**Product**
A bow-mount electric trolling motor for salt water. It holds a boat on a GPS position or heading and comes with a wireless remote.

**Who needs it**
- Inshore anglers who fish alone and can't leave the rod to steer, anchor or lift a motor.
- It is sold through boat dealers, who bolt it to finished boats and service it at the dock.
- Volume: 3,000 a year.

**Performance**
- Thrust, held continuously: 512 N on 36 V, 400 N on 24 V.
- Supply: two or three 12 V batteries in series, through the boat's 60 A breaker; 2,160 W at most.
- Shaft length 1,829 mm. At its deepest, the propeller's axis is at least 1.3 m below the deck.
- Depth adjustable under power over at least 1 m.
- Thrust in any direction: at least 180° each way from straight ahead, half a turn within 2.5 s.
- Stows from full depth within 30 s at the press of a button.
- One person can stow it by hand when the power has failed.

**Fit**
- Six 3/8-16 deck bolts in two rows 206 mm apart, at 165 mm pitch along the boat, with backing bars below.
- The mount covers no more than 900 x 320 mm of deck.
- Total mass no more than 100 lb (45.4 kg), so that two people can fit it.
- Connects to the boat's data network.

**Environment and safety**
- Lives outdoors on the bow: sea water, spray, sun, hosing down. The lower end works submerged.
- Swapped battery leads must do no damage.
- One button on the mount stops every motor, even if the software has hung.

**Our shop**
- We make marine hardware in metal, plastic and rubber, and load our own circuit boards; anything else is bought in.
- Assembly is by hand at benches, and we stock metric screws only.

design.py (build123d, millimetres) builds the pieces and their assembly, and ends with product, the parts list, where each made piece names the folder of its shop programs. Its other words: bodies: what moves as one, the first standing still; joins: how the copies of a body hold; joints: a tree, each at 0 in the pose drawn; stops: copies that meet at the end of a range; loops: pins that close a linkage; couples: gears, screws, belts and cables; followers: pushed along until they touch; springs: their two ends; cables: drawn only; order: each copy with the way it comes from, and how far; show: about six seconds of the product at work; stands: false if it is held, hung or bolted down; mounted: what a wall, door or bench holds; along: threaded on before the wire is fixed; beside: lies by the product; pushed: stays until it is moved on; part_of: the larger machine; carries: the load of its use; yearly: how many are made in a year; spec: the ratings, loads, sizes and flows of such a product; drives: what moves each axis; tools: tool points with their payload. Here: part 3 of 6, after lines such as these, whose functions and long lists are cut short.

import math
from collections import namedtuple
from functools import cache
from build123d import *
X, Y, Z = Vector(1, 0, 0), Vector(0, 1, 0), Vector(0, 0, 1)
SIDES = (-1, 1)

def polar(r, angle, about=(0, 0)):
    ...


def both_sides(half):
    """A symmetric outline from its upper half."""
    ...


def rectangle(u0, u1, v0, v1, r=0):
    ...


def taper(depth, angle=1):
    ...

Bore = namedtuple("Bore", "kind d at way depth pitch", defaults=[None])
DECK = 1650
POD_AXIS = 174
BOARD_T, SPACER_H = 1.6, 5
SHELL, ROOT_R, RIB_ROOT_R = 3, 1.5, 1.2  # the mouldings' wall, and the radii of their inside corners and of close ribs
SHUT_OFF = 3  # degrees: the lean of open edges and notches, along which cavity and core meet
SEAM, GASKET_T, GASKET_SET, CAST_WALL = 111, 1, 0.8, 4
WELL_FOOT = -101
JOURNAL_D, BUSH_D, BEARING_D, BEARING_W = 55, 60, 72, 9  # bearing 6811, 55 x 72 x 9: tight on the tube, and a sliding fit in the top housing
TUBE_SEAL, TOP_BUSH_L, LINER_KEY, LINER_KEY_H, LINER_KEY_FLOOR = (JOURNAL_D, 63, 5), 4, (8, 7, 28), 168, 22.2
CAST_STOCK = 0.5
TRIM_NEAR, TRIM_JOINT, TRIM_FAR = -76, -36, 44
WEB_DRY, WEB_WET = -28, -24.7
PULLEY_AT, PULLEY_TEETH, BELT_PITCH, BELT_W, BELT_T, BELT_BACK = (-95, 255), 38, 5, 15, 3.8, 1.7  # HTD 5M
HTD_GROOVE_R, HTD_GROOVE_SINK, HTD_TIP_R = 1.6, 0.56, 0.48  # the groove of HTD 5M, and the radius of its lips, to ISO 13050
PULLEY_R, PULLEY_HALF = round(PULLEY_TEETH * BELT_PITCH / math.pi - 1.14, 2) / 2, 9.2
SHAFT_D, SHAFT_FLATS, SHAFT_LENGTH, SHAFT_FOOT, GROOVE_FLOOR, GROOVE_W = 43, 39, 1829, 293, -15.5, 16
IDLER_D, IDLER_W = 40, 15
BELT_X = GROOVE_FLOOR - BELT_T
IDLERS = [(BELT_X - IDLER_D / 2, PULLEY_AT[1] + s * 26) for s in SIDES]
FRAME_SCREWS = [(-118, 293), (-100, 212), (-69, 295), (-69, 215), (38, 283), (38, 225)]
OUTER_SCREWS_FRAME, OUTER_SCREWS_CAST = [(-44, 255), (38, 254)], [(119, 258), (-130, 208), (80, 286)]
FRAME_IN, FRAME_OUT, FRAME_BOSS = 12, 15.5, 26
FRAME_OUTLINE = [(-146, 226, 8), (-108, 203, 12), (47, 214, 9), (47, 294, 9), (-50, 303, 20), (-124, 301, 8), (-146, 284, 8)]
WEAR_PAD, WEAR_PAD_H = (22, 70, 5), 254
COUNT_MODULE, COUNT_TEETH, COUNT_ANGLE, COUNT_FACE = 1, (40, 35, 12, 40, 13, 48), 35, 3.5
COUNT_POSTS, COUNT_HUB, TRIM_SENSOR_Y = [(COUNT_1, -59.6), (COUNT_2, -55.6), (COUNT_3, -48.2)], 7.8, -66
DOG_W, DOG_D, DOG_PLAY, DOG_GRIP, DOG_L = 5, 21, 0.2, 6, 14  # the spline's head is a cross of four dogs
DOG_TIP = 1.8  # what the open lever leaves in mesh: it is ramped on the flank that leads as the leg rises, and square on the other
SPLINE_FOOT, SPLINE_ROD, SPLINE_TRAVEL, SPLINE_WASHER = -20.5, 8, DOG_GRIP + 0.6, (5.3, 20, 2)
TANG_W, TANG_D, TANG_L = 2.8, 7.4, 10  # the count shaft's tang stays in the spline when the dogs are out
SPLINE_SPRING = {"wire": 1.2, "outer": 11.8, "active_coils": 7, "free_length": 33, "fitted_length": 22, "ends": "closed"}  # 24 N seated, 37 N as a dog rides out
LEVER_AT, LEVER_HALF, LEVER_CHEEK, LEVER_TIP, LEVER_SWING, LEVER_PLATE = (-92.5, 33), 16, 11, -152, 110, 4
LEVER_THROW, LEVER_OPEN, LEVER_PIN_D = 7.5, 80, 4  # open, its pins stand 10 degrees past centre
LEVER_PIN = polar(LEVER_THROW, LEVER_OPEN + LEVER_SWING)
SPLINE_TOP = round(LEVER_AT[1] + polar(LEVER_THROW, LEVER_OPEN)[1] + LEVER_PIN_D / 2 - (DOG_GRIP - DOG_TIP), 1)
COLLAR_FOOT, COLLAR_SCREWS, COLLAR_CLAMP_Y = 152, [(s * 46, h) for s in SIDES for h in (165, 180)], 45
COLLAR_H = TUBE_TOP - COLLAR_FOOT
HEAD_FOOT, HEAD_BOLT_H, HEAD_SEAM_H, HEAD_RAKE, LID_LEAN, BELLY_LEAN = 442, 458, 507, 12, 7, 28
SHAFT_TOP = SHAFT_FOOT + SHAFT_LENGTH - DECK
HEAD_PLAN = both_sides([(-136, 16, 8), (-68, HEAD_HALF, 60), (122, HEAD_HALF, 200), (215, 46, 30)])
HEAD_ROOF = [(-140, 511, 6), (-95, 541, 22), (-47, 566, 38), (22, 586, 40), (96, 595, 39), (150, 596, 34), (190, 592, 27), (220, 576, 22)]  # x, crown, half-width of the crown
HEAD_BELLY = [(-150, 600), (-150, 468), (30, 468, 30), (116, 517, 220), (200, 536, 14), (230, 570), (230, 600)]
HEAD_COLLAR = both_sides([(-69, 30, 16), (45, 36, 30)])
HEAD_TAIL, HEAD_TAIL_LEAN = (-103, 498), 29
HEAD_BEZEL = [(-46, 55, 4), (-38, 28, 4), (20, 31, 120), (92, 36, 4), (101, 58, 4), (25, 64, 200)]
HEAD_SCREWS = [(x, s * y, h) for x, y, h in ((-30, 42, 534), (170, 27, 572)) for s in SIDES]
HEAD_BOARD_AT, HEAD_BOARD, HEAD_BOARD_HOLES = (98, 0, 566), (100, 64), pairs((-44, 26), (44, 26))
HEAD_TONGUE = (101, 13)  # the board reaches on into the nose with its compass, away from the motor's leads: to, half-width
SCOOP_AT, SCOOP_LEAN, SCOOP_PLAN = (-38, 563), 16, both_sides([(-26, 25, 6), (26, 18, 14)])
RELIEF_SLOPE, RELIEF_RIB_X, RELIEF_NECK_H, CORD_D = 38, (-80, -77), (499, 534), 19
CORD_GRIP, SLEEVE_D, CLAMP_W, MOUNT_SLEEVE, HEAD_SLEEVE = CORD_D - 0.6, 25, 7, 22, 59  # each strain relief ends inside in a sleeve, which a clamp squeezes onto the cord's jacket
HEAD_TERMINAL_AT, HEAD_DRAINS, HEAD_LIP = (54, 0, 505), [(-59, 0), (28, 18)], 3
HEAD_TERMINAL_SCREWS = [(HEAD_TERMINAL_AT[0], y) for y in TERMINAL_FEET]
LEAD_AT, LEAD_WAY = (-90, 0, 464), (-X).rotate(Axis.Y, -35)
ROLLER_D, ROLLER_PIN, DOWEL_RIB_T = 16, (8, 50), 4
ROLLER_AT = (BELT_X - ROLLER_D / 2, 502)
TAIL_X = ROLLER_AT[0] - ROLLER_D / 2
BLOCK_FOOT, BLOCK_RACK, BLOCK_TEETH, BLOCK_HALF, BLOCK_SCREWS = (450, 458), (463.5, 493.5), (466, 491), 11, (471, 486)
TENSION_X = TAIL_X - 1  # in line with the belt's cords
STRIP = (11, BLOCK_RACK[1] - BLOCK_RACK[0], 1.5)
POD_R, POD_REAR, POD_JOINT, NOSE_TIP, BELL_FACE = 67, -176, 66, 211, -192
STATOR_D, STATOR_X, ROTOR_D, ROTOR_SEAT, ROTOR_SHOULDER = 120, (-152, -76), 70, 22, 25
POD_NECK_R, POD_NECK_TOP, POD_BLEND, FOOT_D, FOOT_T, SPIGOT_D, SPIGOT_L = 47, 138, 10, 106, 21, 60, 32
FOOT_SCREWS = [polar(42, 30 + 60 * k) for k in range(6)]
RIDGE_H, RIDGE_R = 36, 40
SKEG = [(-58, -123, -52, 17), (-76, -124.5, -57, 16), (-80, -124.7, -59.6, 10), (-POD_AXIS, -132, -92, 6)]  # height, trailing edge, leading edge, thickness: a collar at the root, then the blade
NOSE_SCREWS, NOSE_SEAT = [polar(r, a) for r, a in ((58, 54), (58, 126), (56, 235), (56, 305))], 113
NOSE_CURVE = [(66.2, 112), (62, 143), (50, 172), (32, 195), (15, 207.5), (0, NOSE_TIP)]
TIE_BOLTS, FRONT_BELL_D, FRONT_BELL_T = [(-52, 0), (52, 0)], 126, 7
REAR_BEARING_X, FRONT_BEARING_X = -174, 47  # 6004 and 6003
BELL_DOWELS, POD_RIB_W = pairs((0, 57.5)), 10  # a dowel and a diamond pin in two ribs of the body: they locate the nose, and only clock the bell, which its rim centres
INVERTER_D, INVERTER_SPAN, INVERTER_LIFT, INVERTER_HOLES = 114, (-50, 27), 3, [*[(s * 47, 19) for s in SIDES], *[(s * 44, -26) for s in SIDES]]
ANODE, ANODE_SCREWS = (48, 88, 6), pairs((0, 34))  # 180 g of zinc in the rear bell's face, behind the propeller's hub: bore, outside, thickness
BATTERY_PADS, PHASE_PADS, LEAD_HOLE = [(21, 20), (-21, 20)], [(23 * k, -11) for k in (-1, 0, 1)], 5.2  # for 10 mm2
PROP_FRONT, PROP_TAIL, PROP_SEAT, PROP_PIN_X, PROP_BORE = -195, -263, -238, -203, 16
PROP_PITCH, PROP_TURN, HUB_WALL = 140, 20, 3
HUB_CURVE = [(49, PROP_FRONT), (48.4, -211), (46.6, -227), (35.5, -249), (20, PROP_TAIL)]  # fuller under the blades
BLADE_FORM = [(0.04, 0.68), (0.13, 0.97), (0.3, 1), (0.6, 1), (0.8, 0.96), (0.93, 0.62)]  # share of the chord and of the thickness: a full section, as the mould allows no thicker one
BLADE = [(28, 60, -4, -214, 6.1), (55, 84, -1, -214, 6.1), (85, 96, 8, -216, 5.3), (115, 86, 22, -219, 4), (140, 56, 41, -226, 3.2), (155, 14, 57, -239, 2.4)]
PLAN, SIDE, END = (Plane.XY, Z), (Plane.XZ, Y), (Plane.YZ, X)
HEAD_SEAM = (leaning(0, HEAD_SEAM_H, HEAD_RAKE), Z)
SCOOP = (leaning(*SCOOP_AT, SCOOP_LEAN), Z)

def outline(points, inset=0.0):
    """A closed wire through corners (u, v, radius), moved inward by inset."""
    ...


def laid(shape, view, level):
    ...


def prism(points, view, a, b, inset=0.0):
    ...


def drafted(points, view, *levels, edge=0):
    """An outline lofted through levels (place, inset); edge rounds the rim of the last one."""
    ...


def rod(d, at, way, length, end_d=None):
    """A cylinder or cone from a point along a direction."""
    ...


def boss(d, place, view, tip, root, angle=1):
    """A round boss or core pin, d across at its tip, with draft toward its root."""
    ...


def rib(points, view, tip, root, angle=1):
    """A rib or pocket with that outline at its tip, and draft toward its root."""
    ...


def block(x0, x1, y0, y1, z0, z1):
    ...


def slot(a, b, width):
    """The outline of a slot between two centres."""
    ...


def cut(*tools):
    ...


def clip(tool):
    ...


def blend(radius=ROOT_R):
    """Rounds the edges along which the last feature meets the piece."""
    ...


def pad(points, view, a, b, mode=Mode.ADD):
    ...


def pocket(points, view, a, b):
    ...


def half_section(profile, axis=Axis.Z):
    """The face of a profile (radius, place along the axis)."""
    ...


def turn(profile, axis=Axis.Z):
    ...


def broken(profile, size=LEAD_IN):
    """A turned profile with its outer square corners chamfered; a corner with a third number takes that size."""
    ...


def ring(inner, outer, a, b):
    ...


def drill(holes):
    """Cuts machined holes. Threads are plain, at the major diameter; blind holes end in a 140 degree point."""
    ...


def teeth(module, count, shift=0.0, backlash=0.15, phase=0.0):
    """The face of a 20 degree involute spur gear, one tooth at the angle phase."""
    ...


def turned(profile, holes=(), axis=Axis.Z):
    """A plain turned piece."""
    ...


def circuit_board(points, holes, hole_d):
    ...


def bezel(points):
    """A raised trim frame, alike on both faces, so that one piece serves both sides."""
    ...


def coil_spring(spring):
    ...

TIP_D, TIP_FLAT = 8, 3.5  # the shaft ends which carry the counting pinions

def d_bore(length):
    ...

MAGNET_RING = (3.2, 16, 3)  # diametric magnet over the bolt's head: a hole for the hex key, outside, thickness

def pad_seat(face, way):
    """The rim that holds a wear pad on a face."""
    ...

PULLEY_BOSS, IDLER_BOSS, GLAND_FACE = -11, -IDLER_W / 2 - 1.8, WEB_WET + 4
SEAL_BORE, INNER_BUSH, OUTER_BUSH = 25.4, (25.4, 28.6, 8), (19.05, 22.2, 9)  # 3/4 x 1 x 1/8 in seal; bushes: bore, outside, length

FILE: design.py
def shaft_channel(inset):
    """The frame's bulge round the shaft, seen from above; inset 0 is its outside."""
    return [(-29 + 1.3 * inset, FRAME_IN - 8), (29 - 1.3 * inset, FRAME_IN - 8), (25 - inset, 18), (20 - 0.6 * inset, 28.2 - inset, 3), (-20 + 0.6 * inset, 28.2 - inset, 3), (-25 + inset, 18)]


LEVER_LUGS = [PULLEY_AT[1] + s * (LEVER_HALF + 2.6) for s in SIDES]
LEVER_FACE = TRIM_FAR - LEVER_AT[1]
OPEN_FACE = [tuple(Vector(LEVER_AT) + Vector(-reach, LEVER_FACE).rotate(Axis.Z, -LEVER_SWING))[:2] for reach in (8, 12)]  # where the open lever's face meets its stop
OPEN_STOP = [(OPEN_FACE[0][0] - 0.3, FRAME_IN + 1), *OPEN_FACE, (OPEN_FACE[1][0] + 2, OPEN_FACE[1][1]), (OPEN_FACE[1][0] + 2.3, FRAME_IN + 1)]
FRAME_HOLES = [Bore("drill", 6.1, (LEVER_AT[0], LEVER_AT[1], LEVER_LUGS[1] + 3), -Z, 2 * LEVER_HALF + 12), Bore("ream", OUTER_BUSH[1], (PULLEY_AT[0], -PULLEY_BOSS, PULLEY_AT[1]), Y, OUTER_BUSH[2])]


@cache
def trim_frame_moulding():
    with BuildPart() as frame:
        pad(FRAME_OUTLINE, SIDE, FRAME_IN, FRAME_OUT)
        add(prism(shaft_channel(0), PLAN, 190, 320) & drafted(FRAME_OUTLINE, SIDE, (FRAME_OUT - 1, 0.1), (30, 0.6)))
        fillet(edges(Select.NEW).filter_by(Axis.Z), ROOT_R)
        cut(prism(shaft_channel(3.5), PLAN, 190, 320))
        add(pad_seat(-WEB_WET, -1))
        add([boss(29, PULLEY_AT, SIDE, tip, FRAME_IN + 1) for tip in (-PULLEY_BOSS, -PULLEY_BOSS + OUTER_BUSH[2])])
        for k in range(6):  # ribs round the pulley's bearing
            spoke = drafted(rectangle(13, 32, -1.2, 1.2), SIDE, (FRAME_OUT - 1, 0), (FRAME_OUT + 4, 0.2))
            add(spoke.rotate(Axis.Y, 60 * k).moved(Location((PULLEY_AT[0], 0, PULLEY_AT[1]))))
        add([boss(11, at, SIDE, tip, FRAME_IN + 1) for at in IDLERS for tip in (-IDLER_BOSS, 22)] + [boss(9.5, at, SIDE, FRAME_BOSS, FRAME_IN + 1) for at in OUTER_SCREWS_FRAME])
        blend(RIB_ROOT_R)
        add([rib(rectangle(LEVER_AT[0] - 9, OPEN_STOP[-1][0] + 0.5, h - 2, h + 2, 1), SIDE, LEVER_AT[1] + 7, FRAME_IN + 1, 0.6) for h in LEVER_LUGS])
        pad(OPEN_STOP, PLAN, *LEVER_LUGS)
        add(rib(rectangle(LEVER_TIP + 14, LEVER_TIP + 17, PULLEY_AT[1] - 10, PULLEY_AT[1] + 10, 1), SIDE, TRIM_FAR - LEVER_PLATE, FRAME_IN + 1, 0.6))  # the shut lever lies on it
        blend(RIB_ROOT_R)
        cut(boss(OUTER_BUSH[1] - 1.4, PULLEY_AT, SIDE, 0, 26), *[rod(5.5, (x, 0, h), Y, 20) for x, h in FRAME_SCREWS])
        cut(*[boss(6.02, at, SIDE, 19.5, 0, 0.55) for at in IDLERS], *[boss(3.2, at, SIDE, 0, 30, 0.55) for at in OUTER_SCREWS_FRAME])
    return frame.part


def make_trim_frame():
    with BuildPart() as frame:
        add(trim_frame_moulding())
        drill(FRAME_HOLES)
    return frame.part


def make_wear_pad():
    with BuildPart() as bumper:
        with BuildSketch():
            RectangleRounded(*WEAR_PAD[:2], 3)
        extrude(amount=WEAR_PAD[2])
    return bumper.part


COLLAR_OUTLINE = [(56, WEB_WET, 2), (56, -10, 3), (36, -7, 8), (37, 23, 24), (14, 34, 8), (14, 54, 3), (-14, 54, 3), (-14, 34, 8), (-37, 23, 24), (-36, -7, 8), (-56, -10, 3), (-56, WEB_WET, 2),
                  (-31, WEB_WET), (-17, -36, 24), (17, -36, 24), (31, WEB_WET)]
COLLAR_OUTLINE = [(u, v, r[0] if r else 7.5) for u, v, *r in COLLAR_OUTLINE]
COLLAR_SLIT, COLLAR_KEYWAY = 3, rectangle(-LINER_KEY[0] / 2, LINER_KEY[0] / 2, -LINER_KEY_FLOOR - LINER_KEY[1] - 0.3, 0)
COLLAR_HOLES = [Bore("seat", JOURNAL_D + 0.04, (0, 0, 0), Z, COLLAR_H + 1), *[Bore("tap", 6, (x, WEB_WET, h - COLLAR_FOOT), Y, 17) for x, h in COLLAR_SCREWS],
                Bore("spot", 9, (14, COLLAR_CLAMP_Y, COLLAR_H / 2), -X, 14), Bore("tap", 8, (-COLLAR_SLIT / 2, COLLAR_CLAMP_Y, COLLAR_H / 2), -X, 14 - COLLAR_SLIT / 2)]


def make_tube_collar():
    with BuildPart() as collar:
        pad(COLLAR_OUTLINE, PLAN, 0, COLLAR_H)
        drill(COLLAR_HOLES)
        pocket(COLLAR_KEYWAY, PLAN, 0, COLLAR_H)
        pocket(rectangle(-COLLAR_SLIT / 2, COLLAR_SLIT / 2, 0, 60), PLAN, 0, COLLAR_H)
    return collar.part


PULLEY_FOOT, PULLEY_TOP = PULLEY_BOSS - INNER_BUSH[2], -PULLEY_BOSS + OUTER_BUSH[2]
DOG_END, SPRING_FOOT = SPLINE_FOOT + DOG_GRIP, SPLINE_FOOT + DOG_L
PULLEY_BORE, PULLEY_MOUTH, DOG_FLOOR = SPLINE_ROD + 0.2, 19.5, SPRING_FOOT + SPLINE_TRAVEL + 0.2
SPRING_BORE = Bore("spot", 12.5, (0, 0, PULLEY_FOOT), Z, SPRING_FOOT + SPLINE_SPRING["fitted_length"] - PULLEY_FOOT)
PULLEY = broken([(PULLEY_BORE / 2, DOG_END + 0.5, 0), (PULLEY_MOUTH / 2, DOG_END + 0.5), (PULLEY_MOUTH / 2, PULLEY_FOOT), (INNER_BUSH[0] / 2 - 0.02, PULLEY_FOOT),
                 (INNER_BUSH[0] / 2 - 0.02, -PULLEY_HALF), (PULLEY_R + 1, -PULLEY_HALF, 0), (PULLEY_R + 1, PULLEY_HALF, 0),
                 (OUTER_BUSH[0] / 2 - 0.02, PULLEY_HALF), (OUTER_BUSH[0] / 2 - 0.02, PULLEY_TOP), (PULLEY_BORE / 2, PULLEY_TOP, 0)])
DOG_SLOTS = [slot(polar((DOG_D - DOG_W) / 2 + 0.1, a), polar((DOG_D - DOG_W) / 2 + 0.1, a + 180), DOG_W + DOG_PLAY) for a in (0, 90)]


def pulley_section():
    with BuildSketch() as section:
        Circle(PULLEY_R)
        with PolarLocations(PULLEY_R - HTD_GROOVE_SINK, PULLEY_TEETH):
            Circle(HTD_GROOVE_R, mode=Mode.SUBTRACT)
        fillet([v for v in vertices() if math.hypot(v.X, v.Y) > PULLEY_R - 0.01], HTD_TIP_R)
    return section.face()


def hexagon(across):
    return [polar(across / math.sqrt(3), 60 * k) for k in range(6)]


def make_lift_pulley():
    with BuildPart() as pulley:
        turn(PULLEY)
        clip(Solid.extrude(pulley_section().moved(Location((0, 0, -30))), Z * 60))
        drill([SPRING_BORE])
        cut(*[prism(way, PLAN, PULLEY_FOOT - 1, DOG_FLOOR) for way in DOG_SLOTS])
    return pulley.part


SPLINE = broken([(0, SPLINE_FOOT), (DOG_D / 2 + 0.3, SPLINE_FOOT, 1), (DOG_D / 2 + 0.3, SPRING_FOOT, 0), (SPLINE_ROD / 2, SPRING_FOOT), (SPLINE_ROD / 2, SPLINE_TOP), (0, SPLINE_TOP)])
DOGS = [(*tuple(Vector(u, v).rotate(Axis.Z, 90 * k))[:2], r) for k in range(4) for u, v, r in ((DOG_D / 2, -DOG_W / 2, 2.45), (DOG_D / 2, DOG_W / 2, 2.45), (DOG_W / 2, DOG_W / 2, 2.6))]
TANG_SLOT, SPLINE_HOLE = slot((-3, 0), (3, 0), TANG_W + 0.2), Bore("blind tap", 5, (0, 0, SPLINE_TOP), -Z, 11)


RAMP_DEPTH = DOG_TIP + 0.3
DOG_RAMP = [(u, DOG_W / 2 + 0.2) for u in (DOG_D / 2 + 3, 4.4)]  # the foot of a ramp at 45 degrees, from outside to within the bore of the motor's shaft


def dog_ramp():
    (outer, v), (inner, _) = DOG_RAMP
    vee = [(v - RAMP_DEPTH, SPLINE_FOOT), (v + RAMP_DEPTH, SPLINE_FOOT), (v, SPLINE_FOOT + RAMP_DEPTH)]
    return prism(vee, END, inner, outer) + rod(2 * RAMP_DEPTH, (inner, v, SPLINE_FOOT), Z, RAMP_DEPTH, 0)


def make_drive_spline():
    """Slides in the pulley; a spring holds its dogs in the gearmotor's shaft. Drawn back by the lever they are a ratchet: a hand can raise the leg, a quarter turn at a click, but it can't fall."""
    with BuildPart() as spline:
        turn(SPLINE)
        clip(prism(DOGS, PLAN, SPLINE_FOOT, SPLINE_TOP))
        cut(*[dog_ramp().rotate(Axis.Z, 90 * k) for k in range(4)])
        pocket(TANG_SLOT, PLAN, SPLINE_FOOT, SPLINE_FOOT + TANG_L + 0.5)
        drill([SPLINE_HOLE])
    return spline.part


def make_spline_spring():
    return coil_spring(SPLINE_SPRING)


def shaft_tip(seat, way):
    """The end of a profile past a counting pinion, with the groove of an E-clip."""
    return [(r, seat + way * a, 0) for r, a in ((TIP_D / 2, 0), (3, 0), (3, 0.75), (TIP_D / 2, 0.75), (TIP_D / 2, 2.5), (0, 2.5))]


COUNT_PINION_Y, COUNT_SEAL_Y, COUNT_COLLAR = COUNT_POSTS[0][1] - 0.1 - COUNT_HUB, -35, (10, SPLINE_FOOT - 2.4, SPLINE_FOOT - 0.5)
COUNT_SHAFT = broken([*reversed(shaft_tip(COUNT_PINION_Y, -1)), (TIP_D / 2, COUNT_SEAL_Y - 1, 0), (2.8, COUNT_SEAL_Y - 1), (2.8, COUNT_SEAL_Y + 1), (TIP_D / 2, COUNT_SEAL_Y + 1, 0), (TIP_D / 2, COUNT_COLLAR[1]),
                      (COUNT_COLLAR[0] / 2, COUNT_COLLAR[1], 0), (COUNT_COLLAR[0] / 2, COUNT_COLLAR[2], 0), (TANG_D / 2, COUNT_COLLAR[2]), (TANG_D / 2, SPLINE_FOOT + TANG_L), (0, SPLINE_FOOT + TANG_L)])


def make_count_shaft():
    """Runs through the gearmotor's hollow shaft, so that the count gears follow the pulley also when the leg is moved by hand."""
    with BuildPart() as spindle:
        turn(COUNT_SHAFT)
        cut(block(TIP_FLAT, 5, -5, 5, -80, COUNT_PINION_Y + COUNT_FACE), *[block(-5, 5, s * TANG_W / 2, s * 5, COUNT_COLLAR[2], 0) for s in SIDES])
    return spindle.part

LEVER_OUTLINE = [(7, -7, 6), (7, LEVER_FACE, 6), (LEVER_TIP - LEVER_AT[0], LEVER_FACE, 1), (LEVER_TIP - LEVER_AT[0], LEVER_FACE - LEVER_PLATE, 1), (-27, LEVER_FACE - LEVER_PLATE, 5.5), (-13, -7, 6)]
LEVER_FORK = rectangle(-17, 15, -LEVER_CHEEK, LEVER_CHEEK, 4)
LEVER_HOLES = [Bore("ream", d, (*at, LEVER_HALF), -Z, 2 * LEVER_HALF) for d, at in ((6, (0, 0)), (LEVER_PIN_D, LEVER_PIN))]
LEVER_GLANDS = [Bore("spot", 10, (0, 0, s * LEVER_HALF), -s * Z, 0.6) for s in SIDES]  # for the friction rings that keep it set


def make_release_lever():
    """A cam lever: its two pins lift the spline's washer until only the dogs' tips are in mesh, with a force at the tip of about 40 N while the leg hangs on the dogs."""
    with BuildPart() as lever:
        pad(LEVER_OUTLINE, PLAN, -LEVER_HALF, LEVER_HALF)
        pocket(LEVER_FORK, SIDE, -10, 15)
        drill(LEVER_HOLES + LEVER_GLANDS)
    return lever.part


IDLER = broken(ring(6.1, IDLER_D, -IDLER_W / 2, IDLER_W / 2))


def make_idler():
    return turned(IDLER)


def make_count_pinion():
    with BuildPart() as pinion:
        extrude(teeth(COUNT_MODULE, COUNT_TEETH[0], phase=COUNT_ANGLE), COUNT_FACE, dir=Z)
        cut(d_bore(COUNT_FACE))
    return pinion.part


def compound_gear(wheel, pinion):
    """A wheel on top of its pinion, on a shoulder bolt."""
    with BuildPart() as gear:
        extrude(pinion, COUNT_HUB - COUNT_FACE, dir=Z)
        extrude(wheel.moved(Location(Z * (COUNT_HUB - COUNT_FACE))), COUNT_FACE, dir=Z)
        Hole(2.6)
    return gear.part


def make_first_count_gear():
    return compound_gear(teeth(COUNT_MODULE, COUNT_TEETH[1], phase=COUNT_ANGLE + 180 + 180 / COUNT_TEETH[1]), teeth(COUNT_MODULE, COUNT_TEETH[2], 0.35))


def make_second_count_gear():
    return compound_gear(teeth(COUNT_MODULE, COUNT_TEETH[3], -0.35, phase=180 / COUNT_TEETH[3]), teeth(COUNT_MODULE, COUNT_TEETH[4], 0.35))


MAGNET_HUB = COUNT_HUB + 3.4


def make_magnet_gear():
    with BuildPart() as gear:
        extrude(teeth(COUNT_MODULE, COUNT_TEETH[5], -0.35, phase=180 / COUNT_TEETH[5]).moved(Location(Z * (MAGNET_HUB - COUNT_FACE))), COUNT_FACE, dir=Z)
        add(boss(12, (0, 0), PLAN, COUNT_HUB - 3, MAGNET_HUB - 1))
        add(boss(9, (0, 0), PLAN, 0, COUNT_HUB))
        turn(ring(MAGNET_RING[1] + 0.1, MAGNET_RING[1] + 3, MAGNET_HUB, MAGNET_HUB + MAGNET_RING[2]))
        cut(boss(9.4, (0, 0), PLAN, COUNT_HUB, MAGNET_HUB + 1))
        Hole(2.6)
    return gear.part


# ================================================================ Shaft and head
def shaft_section():
    """A round tube with the belt's groove and two flats that take the steering torque."""
    with BuildSketch() as section:
        Circle(SHAFT_D / 2)
        Rectangle(SHAFT_D, SHAFT_FLATS, mode=Mode.INTERSECT)
        with Locations((GROOVE_FLOOR - 5, 0)):
            RectangleRounded(10, GROOVE_W, 0.5, mode=Mode.SUBTRACT)
        with BuildSketch(mode=Mode.SUBTRACT):
            Circle(15.5)
            with Locations((GROOVE_FLOOR - 1, 0)):
                Rectangle(10, 40, mode=Mode.SUBTRACT)
    return section.face()


FOOT_Z = POD_AXIS + POD_NECK_TOP
TRIM_END = DECK + WELL_FOOT - FOOT_Z - FOOT_T  # upright, the foot flange meets the steering housing
FOOT_PIN, FOOT_PIN_H, FOOT_PIN_DEPTH, SHAFT_CHAMFER = (6, 13), -6, 3, 1.5
RACK_FOOT, RACK_BACK, RACK_TEETH, RACK_PEG, RACK_PEG_L = SHAFT_FOOT - FOOT_Z, 1.2, 8, 6, 2
RACK_GROOVES = [RACK_FOOT + BELT_PITCH * (k + 0.5) for k in range(RACK_TEETH)]
RACK_PEGS = [RACK_FOOT + BELT_PITCH * k for k in (2, 4, 6)]
SHAFT_HOLES = [Bore("drill", 6.2, (0, -SHAFT_FLATS / 2, DECK + HEAD_BOLT_H - SHAFT_FOOT), Y, SHAFT_FLATS),  # the holes at the foot are blind, and leave the leads a smooth bore
               *[Bore("spot", FOOT_PIN[0] + 0.1, (0, s * SHAFT_FLATS / 2, FOOT_Z + FOOT_PIN_H - SHAFT_FOOT), -s * Y, FOOT_PIN_DEPTH) for s in SIDES],
               *[Bore("spot", RACK_PEG + 0.15, (GROOVE_FLOOR, 0, h - RACK_FOOT), X, RACK_PEG_L + 0.1) for h in RACK_PEGS]]


def composite_shaft():
    """Pultruded carbon fibre and epoxy, 60% fibre, 120 GPa, 1200 MPa: full thrust gives 150 MPa and bends it 37 at the pod.
    A skin of glass fibre keeps the carbon from the sea and the metal. The pultruder cuts and drills it, and seals the cuts with epoxy."""
    with BuildPart() as shaft:
        extrude(shaft_section(), SHAFT_LENGTH, dir=Z)
        clip(turned(broken(ring(0, SHAFT_D + 1, 0, SHAFT_LENGTH), SHAFT_CHAMFER + 0.5)))
        drill(SHAFT_HOLES)
    return shaft.part


SOCKET_FLOOR, SOCKET_PLAY, NECK_SEAL_H, LEAD_SEAL_D, LEAD_SEAL_FOOT = SHAFT_FOOT - FOOT_Z - 0.5, 0.3, -25, 28, 3 - SPIGOT_L  # epoxy fills the play round and under the shaft
FOOT_FLANGE = broken([(12.5, -SPIGOT_L), (SPIGOT_D / 2 - 0.03, -SPIGOT_L, 1), (SPIGOT_D / 2 - 0.03, NECK_SEAL_H - 2.1, 0), (27.2, NECK_SEAL_H - 2.1), (27.2, NECK_SEAL_H + 2.1), (SPIGOT_D / 2 - 0.03, NECK_SEAL_H + 2.1, 0),
                      (SPIGOT_D / 2 - 0.03, 0), (FOOT_D / 2, 0, 1), (FOOT_D / 2, FOOT_T, 3), ((SHAFT_FLATS + SOCKET_PLAY) / 2, FOOT_T, 1), ((SHAFT_FLATS + SOCKET_PLAY) / 2, SOCKET_FLOOR),
                      (LEAD_SEAL_D / 2, SOCKET_FLOOR), (LEAD_SEAL_D / 2, LEAD_SEAL_FOOT), (12.5, LEAD_SEAL_FOOT, 0)])
POD_LEADS = [(8, (6.5, 4.8)), (8, (6.5, -4.8)), (3, (-7, 0))]  # diameter, and place in the seal
FOOT_SEAT, RACK_SCREW_H, KEEPER_T, KEEPER_PLAY = 13, 8, 4, 0.3
RACK_POCKET_X = BELT_X - RACK_BACK - KEEPER_T - KEEPER_PLAY
RACK_POCKET = rectangle(RACK_POCKET_X, -10, -11.5, 11.5, 4.2)
FOOT_HOLES = [Bore("drill", 6.6, (x, y, FOOT_T), -Z, FOOT_T) for x, y in FOOT_SCREWS]
FOOT_SCALLOPS = [slot((x, y), (1.4 * x, 1.4 * y), 13) for x, y in FOOT_SCREWS]
FOOT_JIG_HOLES = [Bore("tap", 6, (-FOOT_D / 2, 0, RACK_SCREW_H), X, FOOT_D / 2 + RACK_POCKET_X), Bore("ream", FOOT_PIN[0], (0, -SPIGOT_D / 2, FOOT_PIN_H), Y, SPIGOT_D)]


def foot_socket():
    with BuildSketch() as section:
        Circle((SHAFT_D + SOCKET_PLAY) / 2)
        Rectangle(2 * SHAFT_D, SHAFT_FLATS + SOCKET_PLAY, mode=Mode.INTERSECT)
        fillet([v for v in section.vertices() if abs(v.Y) > 1], 4.2)
    return section.face()


def make_foot_flange():
    """The shaft is bonded into a socket that follows its flats, and pinned from both sides; the pod's neck shuts the pins in."""
    with BuildPart() as flange:
        turn(FOOT_FLANGE)
        extrude(laid(foot_socket(), PLAN, SOCKET_FLOOR), FOOT_T - SOCKET_FLOOR, dir=Z, mode=Mode.SUBTRACT)
        pocket(RACK_POCKET, PLAN, SOCKET_FLOOR, FOOT_T)
        cut(*[prism(scallop, PLAN, FOOT_SEAT, FOOT_T) for scallop in FOOT_SCALLOPS])
        drill(FOOT_HOLES + FOOT_JIG_HOLES)
    return flange.part


def make_lead_seal():
    """Shuts the pod off from the shaft's bore and from the socket."""
    with BuildPart() as seal:
        turn(broken(ring(0, LEAD_SEAL_D + 2, 0, SOCKET_FLOOR - LEAD_SEAL_FOOT), 1.5))
        cut(*[rod(0.93 * d, (*at, -1), Z, 20) for d, at in POD_LEADS])
    return seal.part


def round_lips(crest):
    """Rounds the corners between the ends of a toothed side at x = crest, where the roots of the belt's teeth lie."""
    fillet(vertices().filter_by(lambda v: abs(v.X - crest) < 0.01).sort_by(Axis.Y)[1:-1], HTD_TIP_R)


def toothed(points, crest, way, heights):
    """An outline with HTD 5M grooves in its side at x = crest, which looks along way, between two heights."""
    with BuildSketch() as section:
        add(Face(outline(points)))
        with Locations(*[(crest - way * HTD_GROOVE_SINK, h) for h in range(heights[0], heights[1] + 1, BELT_PITCH)]):
            Circle(HTD_GROOVE_R, mode=Mode.SUBTRACT)
        round_lips(crest)
    return section.face()


RACK_CREST = BELT_X + BELT_BACK - RACK_BACK


def rack_section():
    """Its grooves open out, so that it leaves the mould."""
    with BuildSketch() as section:
        add(Face(outline(rectangle(RACK_CREST, GROOVE_FLOOR, RACK_FOOT, FOOT_T))))
        for h in RACK_GROOVES:
            add(Face(outline(slot((RACK_CREST + HTD_GROOVE_SINK, h), (RACK_CREST - 3, h), 2 * HTD_GROOVE_R))), mode=Mode.SUBTRACT)
        round_lips(RACK_CREST)
    return section.face()


def make_belt_rack():
    """Takes the belt's last eight teeth. It is bonded into the shaft's groove, where three pegs carry the belt's pull."""
    with BuildPart() as rack:
        extrude(laid(rack_section(), SIDE, -BELT_W / 2), BELT_W, dir=Y)
        add([boss(RACK_PEG - 0.1, (0, h), END, GROOVE_FLOOR + RACK_PEG_L, GROOVE_FLOOR) for h in RACK_PEGS])
    return rack.part


def make_belt_keeper():
    """Fills the pocket behind the belt, so that no tooth can leave the rack; a set screw keeps it in."""
    with BuildPart() as keeper:
        with BuildSketch():
            RectangleRounded(BELT_W, RACK_TEETH * BELT_PITCH, 2)
        extrude(amount=KEEPER_T)
    return keeper.part


STRIP_HOLES = [(0, h - sum(BLOCK_SCREWS) / 2) for h in BLOCK_SCREWS]


def make_belt_strip():
    """Keeps the belt's teeth in the block at the top."""
    with BuildPart() as strip:
        with BuildSketch():
            RectangleRounded(*STRIP[:2], 1.5)
            with Locations(*STRIP_HOLES):
                Circle(1.7, mode=Mode.SUBTRACT)
        extrude(amount=STRIP[2])
    return strip.part


BLOCK_CREST = TAIL_X - BELT_BACK
BLOCK_OUTLINE = [(BLOCK_CREST - 14, BLOCK_FOOT[0]), (TENSION_X + 6, BLOCK_FOOT[0]), (TENSION_X + 6, BLOCK_FOOT[1]), (BLOCK_CREST - 3, BLOCK_FOOT[1], 1), (BLOCK_CREST - 3, BLOCK_RACK[0]),
                 (BLOCK_CREST, BLOCK_RACK[0]), (BLOCK_CREST, BLOCK_RACK[1]), (BLOCK_CREST - 14, BLOCK_RACK[1])]
BLOCK_HOLES = [Bore("tap", 5, (TENSION_X, BLOCK_FOOT[0], BLOCK_HALF), Y, BLOCK_FOOT[1] - BLOCK_FOOT[0]), *[Bore("blind tap", 3, (BLOCK_CREST, h, BLOCK_HALF), -X, 10) for h in BLOCK_SCREWS]]
ROLLER = broken(ring(ROLLER_PIN[0] - 0.03, ROLLER_D, -BLOCK_HALF, BLOCK_HALF))


def block_section():
    return toothed(BLOCK_OUTLINE, BLOCK_CREST, 1, BLOCK_TEETH)


def make_belt_block():
    """Takes the belt's upper end; the tension screw pulls on its foot, straight under the belt."""
    with BuildPart() as anchor:
        extrude(block_section(), 2 * BLOCK_HALF, dir=Z)
        drill(BLOCK_HOLES)
    return anchor.part


def make_belt_roller():
    return turned(ROLLER)


TAIL_PLANE = Plane((HEAD_TAIL[0], 0, HEAD_TAIL[1]), x_dir=Y, z_dir=(-X).rotate(Axis.Y, -HEAD_TAIL_LEAN))


def behind_head():
    return Solid.make_box(300, 300, 80, TAIL_PLANE.shift_origin(TAIL_PLANE.from_local_coords((-150, -150))))


def head_roof(inset):
    """Crown and shoulders, lofted from the tail to the nose."""
    sections = []
    for x, crown, half in HEAD_ROOF:
        top = crown - 1.12 * inset
        spots = [Vector(x, y, h) for y, h in ((half, top - half / 20), (half + 60, top - half / 20 - 24), (half + 60, 440), (-half - 60, 440), (-half - 60, top - half / 20 - 24), (-half, top - half / 20))]
        sections.append(Wire([Edge.make_three_point_arc(spots[-1], (x, 0, top), spots[0]), *[Edge.make_line(a, b) for a, b in zip(spots, spots[1:])]]))
    return Solid.make_loft(sections)


@cache
def lid_skin(inset):
    under = -2 * bool(inset)
    with BuildPart() as skin:
        add(drafted(HEAD_PLAN, HEAD_SEAM, (under, inset - taper(under, LID_LEAN)), (90, inset + taper(90, LID_LEAN))))
        clip(head_roof(inset))
        if inset == SHELL:
            blend()
        cut(drafted(SCOOP_PLAN, SCOOP, (-inset, -inset), (30, -inset - 6)))
        if inset == SHELL:
            blend()
    return skin.part


HEAD_BOARD_SCREWS = [(HEAD_BOARD_AT[0] + u, v) for u, v in HEAD_BOARD_HOLES]


def lid_rebate():
    return drafted(HEAD_PLAN, HEAD_SEAM, (-1, 1.45), (HEAD_LIP + 0.4, 2.1))


def make_head_lid():
    board_top = HEAD_BOARD_AT[2] + BOARD_T
    with BuildPart() as lid:
        add(lid_skin(0))
        cut(lid_skin(SHELL), lid_rebate())
        inner = [boss(8, (x, y), PLAN, h, 600, 0.6) for x, y, h in HEAD_SCREWS] + [boss(6.5, at, PLAN, board_top, 600) for at in HEAD_BOARD_SCREWS]
        inner.append(rib(rectangle(RELIEF_RIB_X[0] + 0.3, RELIEF_RIB_X[1] - 0.3, -14, 14), PLAN, RELIEF_NECK_H[1], 570, 0.6))
        add([feature & head_roof(SHELL / 2) for feature in inner])
        cut(*[boss(3, (x, y), PLAN, h + 30, h, 0.55) & head_roof(SHELL + 0.5) for x, y, h in HEAD_SCREWS], *[boss(2.2, at, PLAN, board_top + 10, board_top, 0.55) for at in HEAD_BOARD_SCREWS])
        cut(behind_head(), rod(5, (SCOOP_AT[0] + 14, 0, 555), Z, 15))
    return lid.part


@cache
def belly_skin(inset):
    over = 2 * bool(inset)
    with BuildPart() as skin:
        add(drafted(HEAD_PLAN, HEAD_SEAM, (over, inset * 1.1 - taper(over, BELLY_LEAN)), (-22, inset * 1.1 + taper(22, BELLY_LEAN) / 2), (-56, inset * 1.1 + 24)))
        clip(prism(HEAD_BELLY, SIDE, -80, 80, inset))
        add(drafted(HEAD_COLLAR, PLAN, (486 + inset, inset - 2.3), (HEAD_FOOT + inset, inset), edge=5 - inset))
    return skin.part


SOCKET_D, BOLT_FACE = SHAFT_D + 0.15, 35.5
HEAD_BASE_HOLES = [Bore("drill", 6.2, (0, -36, HEAD_BOLT_H), Y, 72), Bore("drill", 9, LEAD_AT, -LEAD_WAY, 20)]


def socket_ribs():
    ribs = []
    for s in SIDES:
        ribs += [rib(rectangle(x - 1.4, x + 1.4, s * 23, s * 33.2), PLAN, SHAFT_TOP - 3, HEAD_FOOT + 1, 0.6) & belly_skin(SHELL / 2) for x in (-6, 6)]  # tie the socket to the collar
        ribs.append(rib(rectangle(-52, -13, s * (BLOCK_HALF + 0.85), s * (BLOCK_HALF + 3.85)), PLAN, ROLLER_AT[1] + 4, HEAD_FOOT + 1, 0.55))  # carries the roller and guides the block
        ribs.append(rib(rectangle(ROLLER_AT[0] - DOWEL_RIB_T / 2, ROLLER_AT[0] + DOWEL_RIB_T / 2, s * (BLOCK_HALF + 2), s * (ROLLER_PIN[1] - 1) / 2), PLAN, ROLLER_AT[1], HEAD_FOOT + 1, 0.55))  # props the roller's dowel
    return ribs


@cache
def head_base_moulding():
    x0, x1 = RELIEF_RIB_X
    with BuildPart() as base:
        add(belly_skin(0))
        add(rib(rectangle(-8, 8, 0.15 - BOLT_FACE, BOLT_FACE - 0.15, 2), PLAN, HEAD_BOLT_H - 9, 482, 0.55))  # seats of the bolt and its nut
        cut(belly_skin(SHELL))
        add(drafted(HEAD_PLAN, HEAD_SEAM, (-2.5, 1.5), (HEAD_LIP, 2.2)) - drafted(HEAD_PLAN, HEAD_SEAM, (-2.5, 3.35), (HEAD_LIP, 3.2)))  # the lid laps over this lip
        add([boss(8.5, at, PLAN, HEAD_TERMINAL_AT[2], 470, 0.6) & belly_skin(SHELL / 2) for at in HEAD_TERMINAL_SCREWS])
        blend()
        cut(*[boss(3, at, PLAN, HEAD_TERMINAL_AT[2] - 17, HEAD_TERMINAL_AT[2], 0.55) for at in HEAD_TERMINAL_SCREWS], *[rod(4, (*at, HEAD_FOOT - 1), Z, SHELL + 1.5) for at in HEAD_DRAINS])
        add([boss(14, (x, y), PLAN, h, 450) & (belly_skin(SHELL / 2) + prism(HEAD_PLAN, HEAD_SEAM, 0, 80, 4)) for x, y, h in HEAD_SCREWS])
        blend()
        add([boss(SOCKET_D + 6, (0, 0), PLAN, SHAFT_TOP + SHELL, HEAD_FOOT + 1, 0.6), *socket_ribs()])
        fillet([e for e in edges(Select.NEW) if e.bounding_box().min.Z < SHAFT_TOP - 4], RIB_ROOT_R)
        add(rib(rectangle(x0 + 0.7, x1 - 0.7, -22, 22), PLAN, RELIEF_NECK_H[1] - 6, 469.5, 0.6))
        pocket([(-14, RELIEF_NECK_H[0]), (14, RELIEF_NECK_H[0]), (14.5, 540), (-14.5, 540)], END, x0 - 1, x1 + 1)
        cut(boss(SOCKET_D, (0, 0), PLAN, SHAFT_TOP, HEAD_FOOT - 1, 0.5), rod(32, (1, 0, SHAFT_TOP - 1), Z, 6), block(BELT_X - 0.4, -10, -8.2, 8.2, SHAFT_TOP - 1, SHAFT_TOP + 4))
        cut(*[boss(9.2, (x, y), PLAN, h - SHELL, 440, 0.8) for x, y, h in HEAD_SCREWS], *[rod(4.6, (x, y, h - 5), Z, 6) for x, y, h in HEAD_SCREWS])
        pocket(slot(ROLLER_AT, (ROLLER_AT[0], ROLLER_AT[1] + 18), ROLLER_PIN[0] + 0.05), SIDE, -ROLLER_PIN[1] / 2 - 2, ROLLER_PIN[1] / 2 + 2)
        cut(rod(5.5, (TENSION_X, 0, HEAD_FOOT - 1), Z, 6), behind_head())
    return base.part


def make_head_base():
    with BuildPart() as base:
        add(head_base_moulding())
        drill(HEAD_BASE_HOLES)
    return base.part


def make_head_bezel():
    return bezel(HEAD_BEZEL)


RELIEF_PLANE = Plane((HEAD_TAIL[0], 0, HEAD_TAIL[1] + 2), x_dir=(-X).rotate(Axis.Y, -RELIEF_SLOPE), z_dir=Y)
RELIEF_LENGTH = 50


def make_head_relief():
    """Drawn along the cord. Its neck lies in a fork of the head's base, under a rib of the lid."""
    tip = RELIEF_PLANE.from_local_coords((RELIEF_LENGTH, 0))
    (x0, x1), (h0, h1) = RELIEF_RIB_X, RELIEF_NECK_H
    local = RELIEF_PLANE.location.inverse()
    sections = [TAIL_PLANE.offset(0.2) * outline(rectangle(-24, 24, -28, 27, 9)), Plane(tip, x_dir=Y, z_dir=RELIEF_PLANE.x_dir) * outline(rectangle(-14, 14, -15, 15, 6))]
    with BuildPart() as relief:
        add(Solid.make_loft(sections, ruled=True).moved(local))
        add(prism([(-117, 519), (-97, 483), (x0, h0 - 3), (x0, h0), (x1, h0), (x1, h0 - 3), (x1 + 5, h0), (x1 + 5, h1 + 4), (x1, h1 + 4), (x1, h1), (x0 - 8, h1)], SIDE, -14, 14).moved(local))
        add(rod(SLEEVE_D, (-HEAD_SLEEVE, 0, 0), X, 32) & block(x1 + 1, 0, -20, 20, h0, 560).moved(local))
        cut(rod(CORD_GRIP, (-70, 0, 0), X, 130))
    return relief.part


def make_head_board():
    u, v = HEAD_BOARD[0] / 2, HEAD_BOARD[1] / 2
    return circuit_board(both_sides([(-u, v, 3), (u, v, 3), (u, HEAD_TONGUE[1], 5), (*HEAD_TONGUE, 3)]), HEAD_BOARD_HOLES, 3.2)


# ================================================================ Pod
def foil(height, trailing, leading, thick):
    """A section of the skeg."""
    crest = leading - 0.35 * (leading - trailing)
    nose, tail = [Vector(leading, s * 1.3, height) for s in SIDES], [Vector(trailing, s * 1.3, height) for s in SIDES]
    flanks = [Edge.make_three_point_arc(a, (crest, s * thick / 2, height), b) for s, a, b in zip(SIDES, nose, tail)]
    return Wire([flanks[0], Edge.make_line(*tail), flanks[1], Edge.make_line(*nose)])


POD_STOCK, POD_WAIST = 2.2, 56.5
POD_CORES = [(2 * POD_WAIST, (0, 0), END, STATOR_X[1] + 2, POD_REAR - 3), (2 * POD_WAIST + 0.6, (0, 0), END, STATOR_X[1] + 2, POD_JOINT + 3), (SPIGOT_D - 7, (0, 0), PLAN, 45, POD_NECK_TOP + 3)]


def pod_ribs():
    """They run from the front face to the stator, whose fork straddles the lowest; two take the dowels, and four the nose's screws."""
    return [rib(slot((y, z), (1.1 * y, 1.1 * z), POD_RIB_W), END, POD_JOINT + 3, STATOR_X[1] + 2, 0.8) for y, z in BELL_DOWELS + NOSE_SCREWS]


@cache
def pod_casting():
    with BuildPart() as casting:
        add(rod(2 * POD_R, (POD_REAR - POD_STOCK, 0, 0), X, POD_JOINT - POD_REAR + 2 * POD_STOCK).rotate(Axis.X, 180))
        turn([(0, 30), (POD_NECK_R, 30), (POD_NECK_R, POD_NECK_TOP - 14), (FOOT_D / 2 - 1, POD_NECK_TOP - 7), (FOOT_D / 2 - 1, POD_NECK_TOP + POD_STOCK), (0, POD_NECK_TOP + POD_STOCK)])
        add(rod(2 * RIDGE_R, (0, 0, RIDGE_H), X, POD_JOINT + POD_STOCK).rotate(Axis((0, 0, RIDGE_H), X), 180))
        fillet(casting.edges().filter_by(GeomType.BSPLINE), POD_BLEND)
        add(Solid.make_loft([foil(*row) for row in SKEG], ruled=True))
        (rear, front), lean = (POD_REAR - POD_STOCK, POD_JOINT + POD_STOCK), taper(POD_R, 0.8)
        clip(prism([(rear, 0), (rear + lean, -POD_R - 1), (front - lean, -POD_R - 1), (front, 0), (front - lean, POD_R + 1), (rear + lean, POD_R + 1)], PLAN, -200, 200))
        clip(prism([(0, POD_NECK_TOP + POD_STOCK), (-70, POD_NECK_TOP + 1), (-70, -200), (70, -200), (70, POD_NECK_TOP + 1)], END, -200, 200))
        rear_core, front_core, neck_core = [boss(*core) for core in POD_CORES]
        cut(rear_core, front_core - pod_ribs(), neck_core)
    return casting.part


POD_HOLES = [Bore("gland", SPIGOT_D, (0, 0, POD_NECK_TOP), -Z, SPIGOT_L + 2), *[Bore("blind tap", 6, (x, y, POD_NECK_TOP), -Z, 14) for x, y in FOOT_SCREWS]]
POD_SEATS = [Bore("gland", STATOR_D, (POD_REAR, 0, 0), X, STATOR_X[1] - POD_REAR), Bore("seat", FRONT_BELL_D, (POD_JOINT, 0, 0), -X, FRONT_BELL_T)]
POD_RIB_HOLES = [Bore(kind, d, (POD_JOINT - FRONT_BELL_T, y, z), -X, depth) for kind, d, depth, places in (("blind ream", 4, 7, BELL_DOWELS), ("blind tap", 5, 12, NOSE_SCREWS)) for y, z in places]


def make_pod_body():
    with BuildPart() as body:
        add(pod_casting())
        clip(block(POD_REAR, POD_JOINT, -80, 80, -200, POD_NECK_TOP))
        drill(POD_SEATS + POD_HOLES + POD_RIB_HOLES)
    return body.part


SPIGOT_END, TIE_SEAT, SEAL_WASHER_T = POD_REAR + 10, -183, 1
SPIGOT_R, BELL_GROOVE = STATOR_D / 2 - 0.03, (POD_REAR + 4, POD_REAR + 7.5)
REAR_BELL = broken([(16, BELL_FACE), (56, BELL_FACE), (63, BELL_FACE + 6), (POD_R, POD_REAR - 2), (POD_R, POD_REAR, 0), (SPIGOT_R, POD_REAR), (SPIGOT_R, BELL_GROOVE[0], 0), (58, BELL_GROOVE[0]), (58, BELL_GROOVE[1]),
                    (SPIGOT_R, BELL_GROOVE[1], 0), (SPIGOT_R, SPIGOT_END, 0.5), (27, SPIGOT_END), (27, REAR_BEARING_X + 12), (21, REAR_BEARING_X + 12), (21, REAR_BEARING_X - 1), (16, REAR_BEARING_X - 1, 0)])
REAR_BELL_HOLES = [Bore(kind, d, (BELL_FACE, y, z), X, depth) for y, z in TIE_BOLTS for kind, d, depth in (("drill", 6.6, SPIGOT_END - BELL_FACE), ("spot", 11, TIE_SEAT - BELL_FACE))]


ANODE_FLOOR, ANODE_RECESS = BELL_FACE + ANODE[2] - 0.5, (ANODE[0] - 1, ANODE[1] + 1)
ANODE_HOLES = [Bore("blind tap", 4, (ANODE_FLOOR, y, z), X, 8) for y, z in ANODE_SCREWS]


def make_rear_bell():
    with BuildPart() as bell:
        turn(REAR_BELL, Axis.X)
        revolve(half_section(ring(*ANODE_RECESS, BELL_FACE, ANODE_FLOOR), Axis.X), Axis.X, mode=Mode.SUBTRACT)
        drill(REAR_BELL_HOLES + ANODE_HOLES)
    return bell.part


BELL_BACK = POD_JOINT - FRONT_BELL_T
FRONT_BELL = broken([(14, POD_JOINT), (FRONT_BELL_D / 2 - 0.03, POD_JOINT, 0), (FRONT_BELL_D / 2 - 0.03, BELL_BACK), (23, BELL_BACK), (23, FRONT_BEARING_X), (17.5, FRONT_BEARING_X),
                     (17.5, FRONT_BEARING_X + 10), (14, FRONT_BEARING_X + 10, 0)])
WIRE_HOLES, PHASE_HOLE, WIRE_HOLE_D, PHASE_HOLE_D = [(s * 21, 35.5) for s in SIDES], (0, 41), 14, 19
FRONT_BELL_HOLES = [Bore(kind, d, (POD_JOINT, y, z), -X, FRONT_BELL_T) for kind, d, places in (("tap", 6, TIE_BOLTS), ("drill", 5.5, NOSE_SCREWS), ("tap", 3, INVERTER_HOLES), ("drill", 4.2, BELL_DOWELS),
                                                                                                     ("drill", WIRE_HOLE_D, WIRE_HOLES), ("drill", PHASE_HOLE_D, [PHASE_HOLE])) for y, z in places]


def make_front_bell():
    return turned(FRONT_BELL, FRONT_BELL_HOLES, Axis.X)


NOSE_RIM, NOSE_LAND_D = POD_JOINT + GASKET_SET, FRONT_BELL_D - 1.6  # inside that diameter the nose's bosses stand on the bell, metal to metal, and set the gasket's squeeze


@cache
def nose_skin(inset):
    foot = POD_JOINT - CAST_STOCK - bool(inset)
    scale_r, tip = (POD_R - inset) / POD_R, NOSE_TIP - inset
    curve = [Vector(NOSE_CURVE[0][1] + (x - NOSE_CURVE[0][1]) * (tip - NOSE_CURVE[0][1]) / (NOSE_TIP - NOSE_CURVE[0][1]), 0, r * scale_r) for r, x in NOSE_CURVE]
    rim = Vector(foot, 0, POD_R - inset)
    section = Wire([Edge.make_line((foot, 0, 0), rim), Edge.make_line(rim, curve[0]), Edge.make_spline(curve, [(curve[0] - rim).normalized(), -Z]), Edge.make_line(curve[-1], (foot, 0, 0))])
    ridge = [Wire.make_circle(r - inset, Plane((x, 0, h), x_dir=-Z, z_dir=X)) for x, h, r in ((foot, RIDGE_H, RIDGE_R), (108, RIDGE_H - 1.5, RIDGE_R - 1), (135, 29, 37), (162, 16, 33))]
    with BuildPart() as skin:
        add(Solid.revolve(Face(section), 360, Axis.X).rotate(Axis.X, 180))
        add(Solid.make_loft(ridge))
    return skin.part


def scoop(place, width):
    """A screw's groove, open outward."""
    return slot(place, tuple(1.5 * v for v in place), width)


@cache
def nose_casting():
    foot = POD_JOINT - CAST_STOCK
    with BuildPart() as casting:
        add(nose_skin(0))
        cut(nose_skin(CAST_WALL))
        add([drafted(scoop(at, 10.4), END, (foot, 0), (NOSE_SEAT - 5, -0.5), (NOSE_SEAT - 2, -2.2), (180, -3.6)) & nose_skin(1) for at in NOSE_SCREWS])
        add([rib(scoop(at, 8), END, foot, 180, 0.6) & nose_skin(1) for at in BELL_DOWELS])
        cut(*[rib(scoop(at, 10), END, NOSE_SEAT, 200) for at in NOSE_SCREWS], *[boss(4.1, at, END, NOSE_SEAT + 1, foot - 1, 0.55) for at in NOSE_SCREWS])
    return casting.part


NOSE_HOLES = [Bore("drill", 5.5, (POD_JOINT, y, z), X, NOSE_SEAT - POD_JOINT) for y, z in NOSE_SCREWS] + [Bore("blind ream", 4, (POD_JOINT, y, z), X, 8) for y, z in BELL_DOWELS]


def make_nose():
    """Its four screws pass through the bell into the pod's body."""
    with BuildPart() as nose:
        add(nose_casting())
        cut(block(0, NOSE_RIM, -90, 90, -90, 90) - rod(NOSE_LAND_D, (POD_JOINT, 0, 0), X, 5))
        drill(NOSE_HOLES)
    return nose.part


def make_nose_gasket():
    with BuildPart() as gasket:
        with BuildSketch():
            Circle(POD_R)
            with Locations((0, RIDGE_H)):
                Circle(RIDGE_R)
            Circle(NOSE_LAND_D / 2 + 0.2, mode=Mode.SUBTRACT)
        extrude(amount=GASKET_T)
    return gasket.part


SHAFT_TAIL = PROP_SEAT - 20
ROTOR_SHAFT = broken([(0, SHAFT_TAIL), (5, SHAFT_TAIL, 1), (5, PROP_SEAT - 2), (3.8, PROP_SEAT - 0.8), (3.8, PROP_SEAT + 2.2), (PROP_BORE / 2 - 0.05, PROP_SEAT + 2.2), (PROP_BORE / 2 - 0.05, PROP_FRONT - 1), (8.5, PROP_FRONT - 1, 0),
                      (10.003, PROP_FRONT + 2), (10.003, REAR_BEARING_X + 12), (ROTOR_SEAT / 2 + 0.02, REAR_BEARING_X + 12), (ROTOR_SEAT / 2 + 0.02, STATOR_X[1]),
                      (ROTOR_SHOULDER / 2 - 0.2, STATOR_X[1], 0), (ROTOR_SHOULDER / 2 - 0.2, FRONT_BEARING_X, 1.5),
                      (8.503, FRONT_BEARING_X), (8.503, FRONT_BEARING_X + 10), (0, FRONT_BEARING_X + 10)])
ROTOR_SHAFT_HOLES = [Bore("drill", 4.8, (PROP_PIN_X, -PROP_BORE / 2, 0), Y, PROP_BORE)]


def make_rotor_shaft():
    return turned(ROTOR_SHAFT, ROTOR_SHAFT_HOLES, Axis.X)


def make_inverter_board():
    with BuildPart() as board:
        with BuildSketch():
            Circle(INVERTER_D / 2)
            add(Face(outline(rectangle(-INVERTER_D, INVERTER_D, *INVERTER_SPAN))), mode=Mode.INTERSECT)  # the leads come through above it
            with Locations(*NOSE_SCREWS):
                Circle(8, mode=Mode.SUBTRACT)
            with Locations(*INVERTER_HOLES):
                Circle(1.6, mode=Mode.SUBTRACT)
            with Locations(*BATTERY_PADS, *PHASE_PADS):
                Circle(LEAD_HOLE / 2, mode=Mode.SUBTRACT)
        extrude(amount=BOARD_T)
    return board.part


def blade_chord(radius, chord, sweep, place, thick):
    """The leading and trailing edge of one section of a blade."""
    angle = math.atan2(PROP_PITCH, 2 * math.pi * max(radius, 50))
    half = Vector(math.sin(angle), -math.cos(angle), 0) * (chord / 2)
    return Vector(place, sweep, radius) + half, Vector(place, sweep, radius) - half


def blade():
    sections = []
    for row in BLADE:
        lead, trail = blade_chord(*row)
        faces = [Edge.make_spline([lead + X * 0.7 * s, *[lead + (trail - lead) * u + X * (s * row[4] * v / 2) for u, v in BLADE_FORM], trail + X * 0.7 * s]) for s in SIDES]
        sections.append(Wire([faces[0], Edge.make_line(trail - X * 0.7, trail + X * 0.7), faces[1], Edge.make_line(lead + X * 0.7, lead - X * 0.7)]))
    return Solid.make_loft(sections)


@cache
def before_blade():
    """All that lies between a blade's middle surface and the hub's front face."""
    sections = []
    for row in BLADE:
        lead, trail = blade_chord(*row)
        ends = [lead + (trail - lead) * ((y - lead.Y) / (trail.Y - lead.Y)) + X * 0.3 for y in (-55, 80)]
        sections.append(Wire.make_polygon([*ends, *[Vector(PROP_FRONT + 10, p.Y, p.Z) for p in reversed(ends)]]))
    return Solid.make_loft(sections)


def root_band(inset=0.0):
    return drafted(rectangle(-38, 33, 15, 70), END, (PROP_SEAT, inset), (PROP_FRONT + 10, inset - taper(PROP_FRONT + 10 - PROP_SEAT, SHUT_OFF)))


def hub_curve(inset):
    return Edge.make_spline([Vector(x + (inset if x == PROP_TAIL else 0) + (bool(inset) if x == PROP_FRONT else 0), r - 1.1 * inset, 0) for r, x in HUB_CURVE])


@cache
def hub_skin(inset):
    curve = hub_curve(inset)
    ends = [Vector((curve @ t).X, 0, 0) for t in (1, 0)]
    section = Wire([curve, Edge.make_line(curve @ 1, ends[0]), Edge.make_line(*ends), Edge.make_line(ends[1], curve @ 0)])
    return Solid.revolve(Face(section), 360, Axis.X)


NUT_RECESS = 24
PROP_HOLES = [Bore("ream", PROP_BORE, (PROP_FRONT - 2, 0, 0), -X, PROP_FRONT - 2 - PROP_SEAT)]


HUB_RIBS, HUB_RIB_W, HUB_ROOT_R, HUB_STEP, HUB_FLOOR = (0, 45, 90, 135), 2.4, 1, PROP_SEAT + 4, PROP_TAIL + 4.5
